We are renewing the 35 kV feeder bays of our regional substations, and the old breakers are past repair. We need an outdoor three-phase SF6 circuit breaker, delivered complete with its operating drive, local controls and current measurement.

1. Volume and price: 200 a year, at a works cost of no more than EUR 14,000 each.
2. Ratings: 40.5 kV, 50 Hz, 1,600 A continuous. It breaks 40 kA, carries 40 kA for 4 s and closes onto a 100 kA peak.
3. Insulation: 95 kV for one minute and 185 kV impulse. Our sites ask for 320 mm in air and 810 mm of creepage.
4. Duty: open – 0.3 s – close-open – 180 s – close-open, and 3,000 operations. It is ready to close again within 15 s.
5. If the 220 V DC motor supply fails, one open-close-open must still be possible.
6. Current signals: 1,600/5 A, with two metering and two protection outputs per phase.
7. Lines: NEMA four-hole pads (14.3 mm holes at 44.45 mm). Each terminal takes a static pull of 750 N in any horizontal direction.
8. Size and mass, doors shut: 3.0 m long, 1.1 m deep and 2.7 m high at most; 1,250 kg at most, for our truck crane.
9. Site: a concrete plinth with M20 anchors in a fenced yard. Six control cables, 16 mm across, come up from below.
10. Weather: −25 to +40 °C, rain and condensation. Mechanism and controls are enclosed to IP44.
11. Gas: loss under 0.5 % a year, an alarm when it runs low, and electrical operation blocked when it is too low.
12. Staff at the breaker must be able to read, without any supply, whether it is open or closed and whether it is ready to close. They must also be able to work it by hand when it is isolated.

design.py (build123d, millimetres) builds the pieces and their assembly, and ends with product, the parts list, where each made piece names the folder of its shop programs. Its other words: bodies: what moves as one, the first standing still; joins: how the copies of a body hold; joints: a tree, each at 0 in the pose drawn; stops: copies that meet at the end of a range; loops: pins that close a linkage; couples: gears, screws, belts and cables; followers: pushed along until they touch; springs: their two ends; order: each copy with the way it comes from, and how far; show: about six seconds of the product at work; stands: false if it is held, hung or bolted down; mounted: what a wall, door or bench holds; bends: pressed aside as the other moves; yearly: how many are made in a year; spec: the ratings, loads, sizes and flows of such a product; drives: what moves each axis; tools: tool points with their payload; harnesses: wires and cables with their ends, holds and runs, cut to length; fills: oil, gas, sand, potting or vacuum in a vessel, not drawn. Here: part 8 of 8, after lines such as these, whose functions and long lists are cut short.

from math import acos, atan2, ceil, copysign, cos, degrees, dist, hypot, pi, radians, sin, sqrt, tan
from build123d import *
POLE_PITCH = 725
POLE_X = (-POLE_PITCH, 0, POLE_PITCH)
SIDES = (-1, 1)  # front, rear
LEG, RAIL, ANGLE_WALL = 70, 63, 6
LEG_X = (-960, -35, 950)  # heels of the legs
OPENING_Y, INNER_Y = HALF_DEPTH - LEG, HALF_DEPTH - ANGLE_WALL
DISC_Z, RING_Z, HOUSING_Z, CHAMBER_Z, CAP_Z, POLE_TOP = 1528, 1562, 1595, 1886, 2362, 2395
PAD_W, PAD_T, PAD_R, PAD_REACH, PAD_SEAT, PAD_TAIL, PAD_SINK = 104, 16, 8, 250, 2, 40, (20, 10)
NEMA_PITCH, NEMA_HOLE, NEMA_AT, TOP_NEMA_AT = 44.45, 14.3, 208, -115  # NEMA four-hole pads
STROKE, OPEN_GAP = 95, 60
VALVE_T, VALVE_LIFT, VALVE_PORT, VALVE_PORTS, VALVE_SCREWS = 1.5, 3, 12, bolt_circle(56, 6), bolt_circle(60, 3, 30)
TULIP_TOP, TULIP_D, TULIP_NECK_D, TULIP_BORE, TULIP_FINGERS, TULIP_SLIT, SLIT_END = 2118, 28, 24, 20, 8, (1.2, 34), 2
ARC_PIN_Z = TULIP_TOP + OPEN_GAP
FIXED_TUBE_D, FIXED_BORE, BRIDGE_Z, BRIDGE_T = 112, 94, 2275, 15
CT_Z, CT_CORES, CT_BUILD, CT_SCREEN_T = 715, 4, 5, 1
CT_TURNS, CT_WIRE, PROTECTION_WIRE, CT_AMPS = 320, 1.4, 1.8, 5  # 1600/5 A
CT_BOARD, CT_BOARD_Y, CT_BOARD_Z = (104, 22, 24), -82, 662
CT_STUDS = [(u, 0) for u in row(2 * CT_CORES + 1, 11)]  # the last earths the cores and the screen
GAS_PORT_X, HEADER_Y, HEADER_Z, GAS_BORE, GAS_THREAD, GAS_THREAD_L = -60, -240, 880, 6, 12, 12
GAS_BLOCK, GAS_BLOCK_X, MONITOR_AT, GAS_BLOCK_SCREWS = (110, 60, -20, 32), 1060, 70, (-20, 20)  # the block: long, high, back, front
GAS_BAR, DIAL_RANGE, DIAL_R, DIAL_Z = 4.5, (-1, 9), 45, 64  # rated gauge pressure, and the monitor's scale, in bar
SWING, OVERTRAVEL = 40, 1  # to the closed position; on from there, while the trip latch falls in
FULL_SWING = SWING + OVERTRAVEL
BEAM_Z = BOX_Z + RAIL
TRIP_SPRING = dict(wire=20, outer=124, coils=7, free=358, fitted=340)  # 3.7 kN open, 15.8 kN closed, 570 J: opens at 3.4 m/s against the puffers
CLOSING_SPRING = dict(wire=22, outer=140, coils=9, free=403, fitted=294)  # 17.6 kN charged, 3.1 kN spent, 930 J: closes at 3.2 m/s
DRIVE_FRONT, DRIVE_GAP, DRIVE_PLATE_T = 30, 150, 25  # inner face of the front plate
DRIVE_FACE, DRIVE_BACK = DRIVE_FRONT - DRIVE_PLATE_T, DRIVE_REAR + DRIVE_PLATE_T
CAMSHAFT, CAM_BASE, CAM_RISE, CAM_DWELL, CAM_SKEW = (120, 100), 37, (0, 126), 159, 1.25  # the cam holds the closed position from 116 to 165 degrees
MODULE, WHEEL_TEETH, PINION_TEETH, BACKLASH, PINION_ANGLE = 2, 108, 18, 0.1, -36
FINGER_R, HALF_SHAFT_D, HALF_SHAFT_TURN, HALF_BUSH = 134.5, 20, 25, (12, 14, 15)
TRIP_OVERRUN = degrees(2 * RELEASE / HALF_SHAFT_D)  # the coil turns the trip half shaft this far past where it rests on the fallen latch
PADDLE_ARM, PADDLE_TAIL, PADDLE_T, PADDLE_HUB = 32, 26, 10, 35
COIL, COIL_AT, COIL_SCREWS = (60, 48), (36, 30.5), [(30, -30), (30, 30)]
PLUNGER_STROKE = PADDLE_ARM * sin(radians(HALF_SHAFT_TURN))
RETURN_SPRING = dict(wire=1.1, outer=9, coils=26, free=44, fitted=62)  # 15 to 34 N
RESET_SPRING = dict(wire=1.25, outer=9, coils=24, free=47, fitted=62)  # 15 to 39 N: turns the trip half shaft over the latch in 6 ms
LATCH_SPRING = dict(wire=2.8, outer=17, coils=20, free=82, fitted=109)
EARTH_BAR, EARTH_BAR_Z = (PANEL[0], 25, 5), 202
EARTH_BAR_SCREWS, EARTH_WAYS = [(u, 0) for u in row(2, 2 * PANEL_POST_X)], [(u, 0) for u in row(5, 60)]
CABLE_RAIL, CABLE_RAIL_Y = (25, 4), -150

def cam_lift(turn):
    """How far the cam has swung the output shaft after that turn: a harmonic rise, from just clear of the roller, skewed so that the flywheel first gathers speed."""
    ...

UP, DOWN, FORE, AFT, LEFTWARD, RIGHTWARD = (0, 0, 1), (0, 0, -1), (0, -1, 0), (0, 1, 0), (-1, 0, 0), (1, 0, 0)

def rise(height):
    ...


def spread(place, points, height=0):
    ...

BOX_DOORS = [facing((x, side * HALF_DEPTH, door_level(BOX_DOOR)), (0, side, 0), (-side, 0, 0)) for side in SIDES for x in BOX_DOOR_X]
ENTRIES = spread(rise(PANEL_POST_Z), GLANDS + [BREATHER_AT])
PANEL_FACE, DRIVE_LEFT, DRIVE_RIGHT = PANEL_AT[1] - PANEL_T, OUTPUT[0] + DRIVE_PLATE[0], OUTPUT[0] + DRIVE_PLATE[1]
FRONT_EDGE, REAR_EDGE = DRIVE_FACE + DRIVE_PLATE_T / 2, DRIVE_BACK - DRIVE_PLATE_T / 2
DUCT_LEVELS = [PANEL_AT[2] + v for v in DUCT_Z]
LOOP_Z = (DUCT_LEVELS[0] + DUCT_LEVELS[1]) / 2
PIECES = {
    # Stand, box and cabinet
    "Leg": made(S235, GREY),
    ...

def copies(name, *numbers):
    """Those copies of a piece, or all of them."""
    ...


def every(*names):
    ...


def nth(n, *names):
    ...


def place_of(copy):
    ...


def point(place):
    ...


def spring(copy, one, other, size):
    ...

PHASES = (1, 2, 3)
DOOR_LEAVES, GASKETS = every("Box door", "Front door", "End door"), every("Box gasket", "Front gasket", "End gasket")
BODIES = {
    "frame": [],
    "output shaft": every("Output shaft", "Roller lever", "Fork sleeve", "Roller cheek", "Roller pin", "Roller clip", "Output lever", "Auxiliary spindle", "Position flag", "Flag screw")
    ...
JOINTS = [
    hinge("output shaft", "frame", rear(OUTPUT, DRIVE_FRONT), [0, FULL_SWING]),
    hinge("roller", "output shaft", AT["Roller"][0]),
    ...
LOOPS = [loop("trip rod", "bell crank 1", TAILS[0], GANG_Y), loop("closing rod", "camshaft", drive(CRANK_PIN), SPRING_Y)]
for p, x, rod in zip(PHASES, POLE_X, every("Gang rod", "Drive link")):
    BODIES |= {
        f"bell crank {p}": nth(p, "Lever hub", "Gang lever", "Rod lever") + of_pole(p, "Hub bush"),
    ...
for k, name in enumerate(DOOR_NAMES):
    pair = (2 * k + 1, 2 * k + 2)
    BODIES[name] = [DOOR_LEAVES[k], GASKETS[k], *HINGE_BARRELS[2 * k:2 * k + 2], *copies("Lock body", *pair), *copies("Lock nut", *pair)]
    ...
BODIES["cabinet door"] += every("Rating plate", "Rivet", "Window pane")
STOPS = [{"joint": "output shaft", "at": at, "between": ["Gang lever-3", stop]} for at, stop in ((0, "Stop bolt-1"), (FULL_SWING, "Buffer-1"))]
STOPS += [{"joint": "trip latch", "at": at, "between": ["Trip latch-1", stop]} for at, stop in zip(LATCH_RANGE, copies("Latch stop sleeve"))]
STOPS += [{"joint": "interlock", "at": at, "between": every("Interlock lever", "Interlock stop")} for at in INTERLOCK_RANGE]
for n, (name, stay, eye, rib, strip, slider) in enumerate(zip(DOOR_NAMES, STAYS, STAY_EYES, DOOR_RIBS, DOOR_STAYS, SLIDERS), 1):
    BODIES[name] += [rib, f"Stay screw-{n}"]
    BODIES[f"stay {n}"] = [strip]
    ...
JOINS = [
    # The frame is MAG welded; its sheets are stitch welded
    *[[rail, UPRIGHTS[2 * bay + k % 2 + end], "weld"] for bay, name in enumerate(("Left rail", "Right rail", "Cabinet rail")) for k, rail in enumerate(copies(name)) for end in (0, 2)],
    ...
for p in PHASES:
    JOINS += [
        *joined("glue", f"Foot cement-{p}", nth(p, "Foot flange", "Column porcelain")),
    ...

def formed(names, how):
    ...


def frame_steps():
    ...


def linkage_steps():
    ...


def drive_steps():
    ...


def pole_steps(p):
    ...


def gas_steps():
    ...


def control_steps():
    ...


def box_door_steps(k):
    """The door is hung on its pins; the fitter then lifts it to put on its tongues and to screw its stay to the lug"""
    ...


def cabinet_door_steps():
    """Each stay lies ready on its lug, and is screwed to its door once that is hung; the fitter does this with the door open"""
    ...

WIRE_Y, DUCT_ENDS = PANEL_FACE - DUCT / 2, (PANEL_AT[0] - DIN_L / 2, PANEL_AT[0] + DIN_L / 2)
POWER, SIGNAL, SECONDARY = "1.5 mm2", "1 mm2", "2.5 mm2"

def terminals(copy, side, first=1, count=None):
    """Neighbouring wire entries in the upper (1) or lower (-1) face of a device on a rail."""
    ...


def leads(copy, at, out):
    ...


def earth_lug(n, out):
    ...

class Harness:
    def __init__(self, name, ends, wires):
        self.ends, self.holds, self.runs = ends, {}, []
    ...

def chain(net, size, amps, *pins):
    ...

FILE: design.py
def control_harness():
    gear = dict(zip(("Q1", "Q2", "Q3", "S", "B1", "B2", "KM", "K1", "K2"), every("Miniature breaker", "Selector", "Push button", "Contactor", "Relay")))
    upper = {f"{name}t": terminals(copy, 1) for name, copy in gear.items()}
    middle = {f"{name}b": terminals(copy, -1) for name, copy in gear.items()} | {"count": terminals("Counter-1", 1)}
    middle |= {f"X{letter}": terminals("Control terminals-1", 1, 4 * k + 1, 4) for k, letter in enumerate("abcdef")}
    auxiliary = leads("Auxiliary switch-1", (-28, 0, 59), LEFTWARD)
    auxiliary["pins"] = {str(k + 1): point(place_of("Auxiliary switch-1") * Pos(-28, 6 * SIDES[k % 2], 25 + 17 * (k // 2))) for k in range(10)}
    others = {"heater": terminals("Heater-1", -1), "aux": auxiliary, "earth": earth_lug(len(EARTH_WAYS), RIGHTWARD), "limit": leads("Limit switch-1", (-20, 30, 10), LEFTWARD),
              "motor": leads("Motor-1", (64, 175, 48), RIGHTWARD), "gas": leads("Monitor socket-1", (64, -18, 39), DOWN),
              **{name: leads(coil, (COIL[0] - 15, 0, COIL[1] / 2), FORE) for name, coil in zip(("trip", "close"), copies("Coil"))}}
    red, blue, grey = f"{POWER} red", f"{POWER} blue", f"{SIGNAL} grey"
    wires = [
        *chain("DC+", red, 2.1, "Xa.1", "Q1t.1"), *chain("DC-", blue, 2.1, "Xa.2", "Q1t.2"),
        *chain("BAT+", red, 2.4, "Xa.3", "Q2t.1"), *chain("BAT-", blue, 2.4, "Xa.4", "Q2t.2"),
        *chain("KM+", red, 2.4, "Q2b.1", "KMt.1"), *chain("KM-", blue, 2.4, "Q2b.2", "KMt.2"),
        *chain("MOTOR+", red, 2.4, "KMb.1", "motor.1"), *chain("MOTOR-", blue, 2.4, "KMb.2", "motor.2"), *chain("PE", f"{POWER} green-yellow", 0, "gas.5", "earth.1", "motor.3"),
        *chain("L", f"{POWER} brown", 0.5, "Xb.5", "Q3t.1"), *chain("N", blue, 0.5, "Xb.6", "Q3t.2"),
        *chain("HEAT_L", f"{POWER} brown", 0.5, "Q3b.1", "heater.1"), *chain("HEAT_N", blue, 0.5, "Q3b.2", "heater.2"),
        *chain("CTL+", f"{SIGNAL} red", 2, "Xc.9", "Q1b.1", "Sb.3", "gas.1"), *chain("CTL+", f"{SIGNAL} red", 0.1, "Xc.9", "limit.1"),
        *chain("CTL-", f"{SIGNAL} blue", 2, "trip.2", "Xc.12", "Q1b.2", "KMb.4", "K1b.4", "K2b.4", "count.2", "close.2"),
        *chain("CHARGE", grey, 0.1, "limit.2", "KMt.4"), *chain("LOCKOUT", grey, 0.1, "gas.2", "K2t.4"),
        *chain("ALARM1", grey, 0.1, "gas.3", "Xd.13"), *chain("ALARM2", grey, 0.1, "gas.4", "Xd.14"),
        *chain("LOCAL", grey, 2, "St.3", "B1t.1", "B2t.1"), *chain("LOCAL1", grey, 0.1, "St.4", "Xd.15"), *chain("LOCAL2", grey, 0.1, "Sb.4", "Xd.16"),
        *chain("CLOSE1", grey, 2, "Xc.10", "St.1"), *chain("CLOSE2", grey, 2, "B1b.1", "Sb.1", "K2b.1"), *chain("CLOSE3", grey, 2, "K1t.1", "K2t.1", "K1t.2", "aux.3"),
        *chain("CLOSE4", grey, 2, "K1b.1", "KMb.3"), *chain("CLOSE5", grey, 2, "KMt.3", "aux.1"), *chain("CLOSE6", grey, 2, "aux.2", "close.1"),
        *chain("PUMP", grey, 0.1, "aux.4", "K1t.4", "K1b.2"),
        *chain("TRIP1", grey, 2, "Xc.11", "St.2"), *chain("TRIP2", grey, 2, "B2b.1", "Sb.2", "K2b.2", "Xf.21"), *chain("TRIP3", grey, 2, "K2t.2", "aux.5"),
        *chain("TRIP4", grey, 2, "aux.6", "count.1", "trip.1"),
        *[[net, f"aux.{7 + k}", f"Xe.{17 + k}", grey, 0.1] for k, net in enumerate(("ON1", "ON2", "OFF1", "OFF2"))],
    ]
    harness = Harness("Control", upper | middle | others, wires)
    top, lower, at = DUCT_LEVELS[0], DUCT_LEVELS[1], harness.at
    top_end, gas_slot = harness.duct(1, upper, DUCT_ENDS[0], at("gas")[0])
    left_end, right_end, earth_slot = harness.duct(2, middle, *DUCT_ENDS, at(harness.tie("panel", 6))[0])
    harness.run(gas_slot, (*at(gas_slot)[:2], top + 40), (*at("gas")[:2], top + 70), "gas")
    down = at(harness.tie("earth wire", 6))[:2]
    harness.run(earth_slot, (*at(earth_slot)[:2], lower - 35), "panel", "earth wire", (*down, EARTH_BAR_Z), "earth")
    # Round the left of the panel to the auxiliary and limit switches
    left = DUCT_ENDS[0] - 55
    loop_stop = harness.hold("loop", (left, WIRE_Y, LOOP_Z), UP)
    harness.run(top_end, (left, WIRE_Y, top), loop_stop, (left, WIRE_Y, lower), left_end, cover="ties")
    harness.run(loop_stop, harness.tie("post", 14), harness.hold("switches", (left - 5, at("aux")[1], LOOP_Z), AFT), cover="spiral")
    harness.run("switches", (left - 5, *at("aux")[1:]), "aux")
    harness.run("switches", (left, FRONT_EDGE, LOOP_Z), harness.tie("left low", 6), harness.tie("left high", 6), (left, FRONT_EDGE, 915), (left, DRIVE_FACE - 12, 935), harness.tie("face", 6), "limit", cover="sleeve")
    # Round the right to the coils, the motor and the heater
    right = DRIVE_RIGHT + 10
    harness.run(right_end, (right, WIRE_Y, lower), harness.hold("drive", (right, DRIVE_FACE - 40, lower), AFT), cover="spiral")
    harness.run("drive", harness.tie("right front", 10), harness.tie("right rear", 10), (right, *at("motor")[1:]), "motor", cover="sleeve")
    under = at("heater")[2] - 28
    harness.run("right rear", (right, OPENING_Y, lower - 10), harness.tie("back high", 6), harness.tie("back low", 6), (at("back low")[0], at("heater")[1], under),
                (*at("heater")[:2], under), "heater", cover="sleeve")
    harness.run("drive", (right, FRONT_EDGE, lower + 40), harness.tie("right low", 8), harness.hold("coils", (right, FRONT_EDGE, at("trip")[2]), UP), cover="sleeve")
    harness.run("coils", (right, DRIVE_FRONT + 40, at("trip")[2]), (at("trip")[0], DRIVE_FRONT + 60, at("trip")[2]), "trip", cover="sleeve")
    harness.run("coils", harness.tie("right high", 6), (right, FRONT_EDGE, at("close")[2]), "close", cover="sleeve")
    return harness.words


def transformer_harness():
    ways, ends = 2 * CT_CORES, {"star": earth_lug(1, LEFTWARD), "screens": earth_lug(2, (-1, 0, -1))}
    wires = chain("A_1S2", f"{SECONDARY} black", 0, "T1a.2", "star.1") + chain("PE", f"{SECONDARY} green-yellow", 0, *[f"CT{p}.{ways + 1}" for p in PHASES], "screens.1")
    for p, colour in zip(PHASES, ("yellow", "green", "red")):
        board = place_of(f"CT terminals-{p}") * rise(CT_BOARD[2])
        ends[f"CT{p}"] = {"on": f"CT terminals-{p}", "by": "ring M4", "at": point(board), "out": DOWN, "row": FORE,
                          "pins": {str(k + 1): point(at) for k, at in enumerate(spread(board, CT_STUDS))}}
        for k in range(ways):
            way, strip = ways * (p - 1) + k + 1, f"T{p}{'ab'[k // 4]}"
            ends.setdefault(strip, terminals("CT test terminals-1", -1, way, 4))
            wires.append([f"{'ABC'[p - 1]}_{k // 2 + 1}S{k % 2 + 1}", f"CT{p}.{k + 1}", f"{strip}.{way}", f"{SECONDARY} {colour}", CT_AMPS])
    harness = Harness("Transformers", ends, wires)
    duct_end = harness.duct(3, [name for name in ends if name.startswith("T")], DUCT_ENDS[0])
    trunk = []
    for p, x, bundle in zip(PHASES, POLE_X, (14, 19, 23)):
        level, drop = BEAM_Z + CABLE_RAIL[1] + bundle / 2, harness.at(f"CT{p}")[1]
        branch = [f"CT{p}", (x, drop, level + 15), (x + 40, CABLE_RAIL_Y, level)]
        if trunk:
            trunk.append(harness.hold(f"pole {p}", (x + 80, CABLE_RAIL_Y, level), RIGHTWARD))
            harness.run(*branch[:2], trunk[-1])
        else:
            trunk = branch
        trunk += [harness.hold(f"rail at {tie}", (tie, CABLE_RAIL_Y, level), RIGHTWARD, "Cable rail-1") for tie in range(x + 150, min(x + POLE_PITCH, LEG_X[2]), 250)]
    down = LEG_X[2] + RAIL + 30
    harness.run(*trunk, (down, CABLE_RAIL_Y, level), (down, WIRE_Y, DUCT_LEVELS[2]), *duct_end, cover="spiral")
    harness.run(*duct_end, (DUCT_ENDS[0] - 10, WIRE_Y, DUCT_LEVELS[2] - 10), (DUCT_ENDS[0] - 10, PANEL_FACE - 12, EARTH_BAR_Z), "star")
    corner, under = DUCT_ENDS[0] - 25, (PANEL_FACE - 12, EARTH_BAR_Z - 32)
    harness.run(*duct_end, (corner, WIRE_Y, DUCT_LEVELS[2] - 15), (corner, *under), (harness.at("screens")[0] - 32, *under), "screens")
    return harness.words


# ---------------------------------------------------------------- The product: one duty cycle
def moment(seconds, cam, wheel, output, **more):
    move = {"camshaft": cam, "charging wheel": wheel, "output shaft": output}
    return {"move": move | {name.replace("_", " "): value for name, value in more.items()}, "seconds": seconds, "steady": True}


def refill(lift):
    return {f"refill valve {p}": lift for p in PHASES}


LINE_PULL = 750  # static pull of a line, N
SHOWN_HANDLES, SHOWN_DOORS = [f"handle {n}" for n in (3, 4, 9, 10, 11, 12)], {"front right door": 75, "cabinet door": 110, "end door": 110}
SHOW = [
    {"move": dict.fromkeys(SHOWN_HANDLES, 90), "seconds": 0.3},
    {"move": SHOWN_DOORS, "seconds": 0.8},
    moment(0.2, 0, 0, 0, closing_plunger=PLUNGER_STROKE),
    *[moment(0.07, turn, 0, min(cam_lift(turn) + 0.3, FULL_SWING), **refill(VALVE_LIFT)) for turn in range(CAM_RISE[0], CAM_RISE[1] + 1, 9)],  # closing
    moment(0.2, CAM_DWELL + 6, 0, FULL_SWING),  # the latch falls in
    moment(0.1, 180, 0, SWING, closing_plunger=0, **refill(0)),
    moment(1.3, 180, 180, SWING),  # recharging
    *[moment(0.05, 180, 180, SWING, trip_plunger=PLUNGER_STROKE - PADDLE_ARM * sin(radians(left)), trip_half_shaft=TRIP_OVERRUN - left)
      for left in reversed(range(0, HALF_SHAFT_TURN, 5))],  # tripping
    moment(0.1, 180, 180, SWING, trip_half_shaft=TRIP_OVERRUN, trip_latch=0),
    moment(0.7, 180, 180, 0, trip_half_shaft=TRIP_OVERRUN, trip_latch=0, trip_plunger=0),  # opening
    {"move": dict.fromkeys(SHOWN_DOORS, 0), "seconds": 0.8},
    {"move": dict.fromkeys(SHOWN_HANDLES, 0), "seconds": 0.3},
]

product = {
    "name": "Outdoor three-phase SF6 circuit breaker, 40.5 kV",
    "yearly": 200,
    "pieces": {name: piece if "bought" in piece else {"folder": name.lower().replace(" ", "_"), **piece} for name, piece in PIECES.items()},
    "bodies": BODIES,
    "joins": JOINS,
    "joints": JOINTS,
    "loops": LOOPS,
    "stops": STOPS,
    "couples": [{"follows": "pinion", "drive": "charging wheel", "ratio": WHEEL_TEETH / PINION_TEETH, "between": ["Pinion-1", "Charging wheel-1"]}],
    "followers": [
        {"joint": "output shaft", "between": ["Roller-1", "Cam-1"], "toward": -1},
        {"joint": "trip latch", "between": ["Latch roller-1", "Roller lever-1"], "toward": 1},
        *[{"joint": f"pawl {n}", "between": [f"Pawl-{n}", "Ratchet-1", "Pawl lifter-1"], "toward": 1} for n in (1, 2)],
        {"joint": "closing half shaft", "between": ["Paddle-2", "Plunger-2"], "toward": -1},
        {"joint": "interlock", "between": ["Interlock lever-1", "Roller lever-1", "Half shaft-2"], "toward": 1},
        {"joint": "trip half shaft", "between": ["Paddle-1", "Plunger-1"], "toward": -1},  # while the breaker is closed
        {"joint": "trip half shaft", "between": ["Half shaft-1", "Trip latch-1"], "toward": -1},  # while it is open
        {"joint": "limit plunger", "between": ["Limit plunger-1", "Spring crank-1"], "toward": -1},
        {"joint": "dashpot", "between": ["Dashpot plunger-1", "Gang lever-2"], "toward": 1},
    ],
    "bends": [nth(p, "Rod wiper", "Rod core") for p in PHASES],
    "springs": [
        spring("Trip spring-1", "trip trunnion", "trip rod", TRIP_SPRING),
        spring("Closing spring-1", "frame", "crosshead", CLOSING_SPRING),
        spring("Reset spring-1", "trip half shaft", "frame", RESET_SPRING),
        spring("Return spring-1", "closing half shaft", "frame", RETURN_SPRING),
        spring("Return spring-2", "pawl 1", "charging wheel", RETURN_SPRING),
        spring("Return spring-3", "pawl 2", "charging wheel", RETURN_SPRING),
        spring("Return spring-4", "interlock", "frame", RETURN_SPRING),
        spring("Latch spring-1", "trip latch", "frame", LATCH_SPRING),
    ],
    "drives": [
        # The closing spring asks 540 N m; the worm locks itself and there is no separate brake
        {"joint": "charging wheel", "by": ["Motor-1", "Motor shaft-1"], "rated": 630, "peak": 1100, "speed": 15, "brake": True},
        {"joint": "trip plunger", "by": ["Coil-1", "Plunger-1"], "rated": 100, "peak": 150, "speed": 1000, "brake": False},
        {"joint": "closing plunger", "by": ["Coil-2", "Plunger-2"], "rated": 100, "peak": 150, "speed": 1000, "brake": False},
    ],
    "tools": [{"on": f"Tulip-{p}", "at": (x, 0, TULIP_TOP), "payload_kg": 0} for p, x in zip(PHASES, POLE_X)],
    "stands": False,
    "mounted": copies("Foot plate"),
    "order": [
        *frame_steps(), *linkage_steps(), *drive_steps(), *[step for p in PHASES for step in pole_steps(p)],
        *gas_steps(), *control_steps(), *[step for k in reversed(range(len(BOX_DOORS))) for step in box_door_steps(k)], *cabinet_door_steps(),
        *[formed(gasket, "wound") for gasket in GASKETS],  # each seal is laid round its rim from the roll, with the door open
    ],
    "harnesses": [control_harness(), transformer_harness()],
    "show": SHOW,
    "fills": [{"in": f"Housing-{p}", "of": "SF6 gas", "litres": 16} for p in PHASES],

    "spec": {
        "volts": 40500, "amps": 1600, "hz": 50, "ka": 40, "bil_kv": 185, "watts_lost": 920, "cooling": "AN", "ip": 44, "hot": {"Heater-1": 80},
        "size": [2660, 930, 2400],
        "grams": 1000000,
        "mates": [
            ["Top terminal-2", "NEMA pad 4", (0, TOP_NEMA_AT, POLE_TOP - PAD_SEAT + PAD_T), UP],
            ["Terminal disc-2", "NEMA pad 4", (0, NEMA_AT, (DISC_Z + RING_Z + PAD_T) / 2), UP],
            ["DIN rail-1", "DIN rail"],
            ["Miniature breaker-1", "DIN foot"],
            ["Cabinet floor-1", "gland hole M25", point(ENTRIES[0]), UP],
            ["Cable gland-1", "gland M25"],
            ["Earth boss-1", "M12"],
        ],
        "swap": {"pull": UP, "grip": "Eye bolt-1", "release": "bolts", "live": False, "tools": True},
        "work": [{"drive": "output shaft", "by": "spring", "out": f"contact {p}", "travel": STROKE} for p in PHASES],
        "loads": [
            *[{"in": copy, "bar": GAS_BAR} for copy in nth(2, "Column porcelain", "Housing", "Chamber porcelain")],
            {"on": "Top terminal-2", "newtons": LINE_PULL, "way": FORE, "at": (0, TOP_NEMA_AT, POLE_TOP)},
            {"on": "Terminal disc-2", "newtons": LINE_PULL, "way": AFT, "at": (0, NEMA_AT, (DISC_Z + RING_Z) / 2)},
        ],
        "flows": [{"of": "SF6 gas", "bar": GAS_BAR, "in": (GAS_BLOCK_X + GAS_BLOCK[0] - 20, HEADER_Y, HEADER_Z), "out": (x + FIXED_TUBE_D / 2 + 10, 0, ARC_PIN_Z), "bore": GAS_BORE - 1}
                  for x in POLE_X],
    },
}
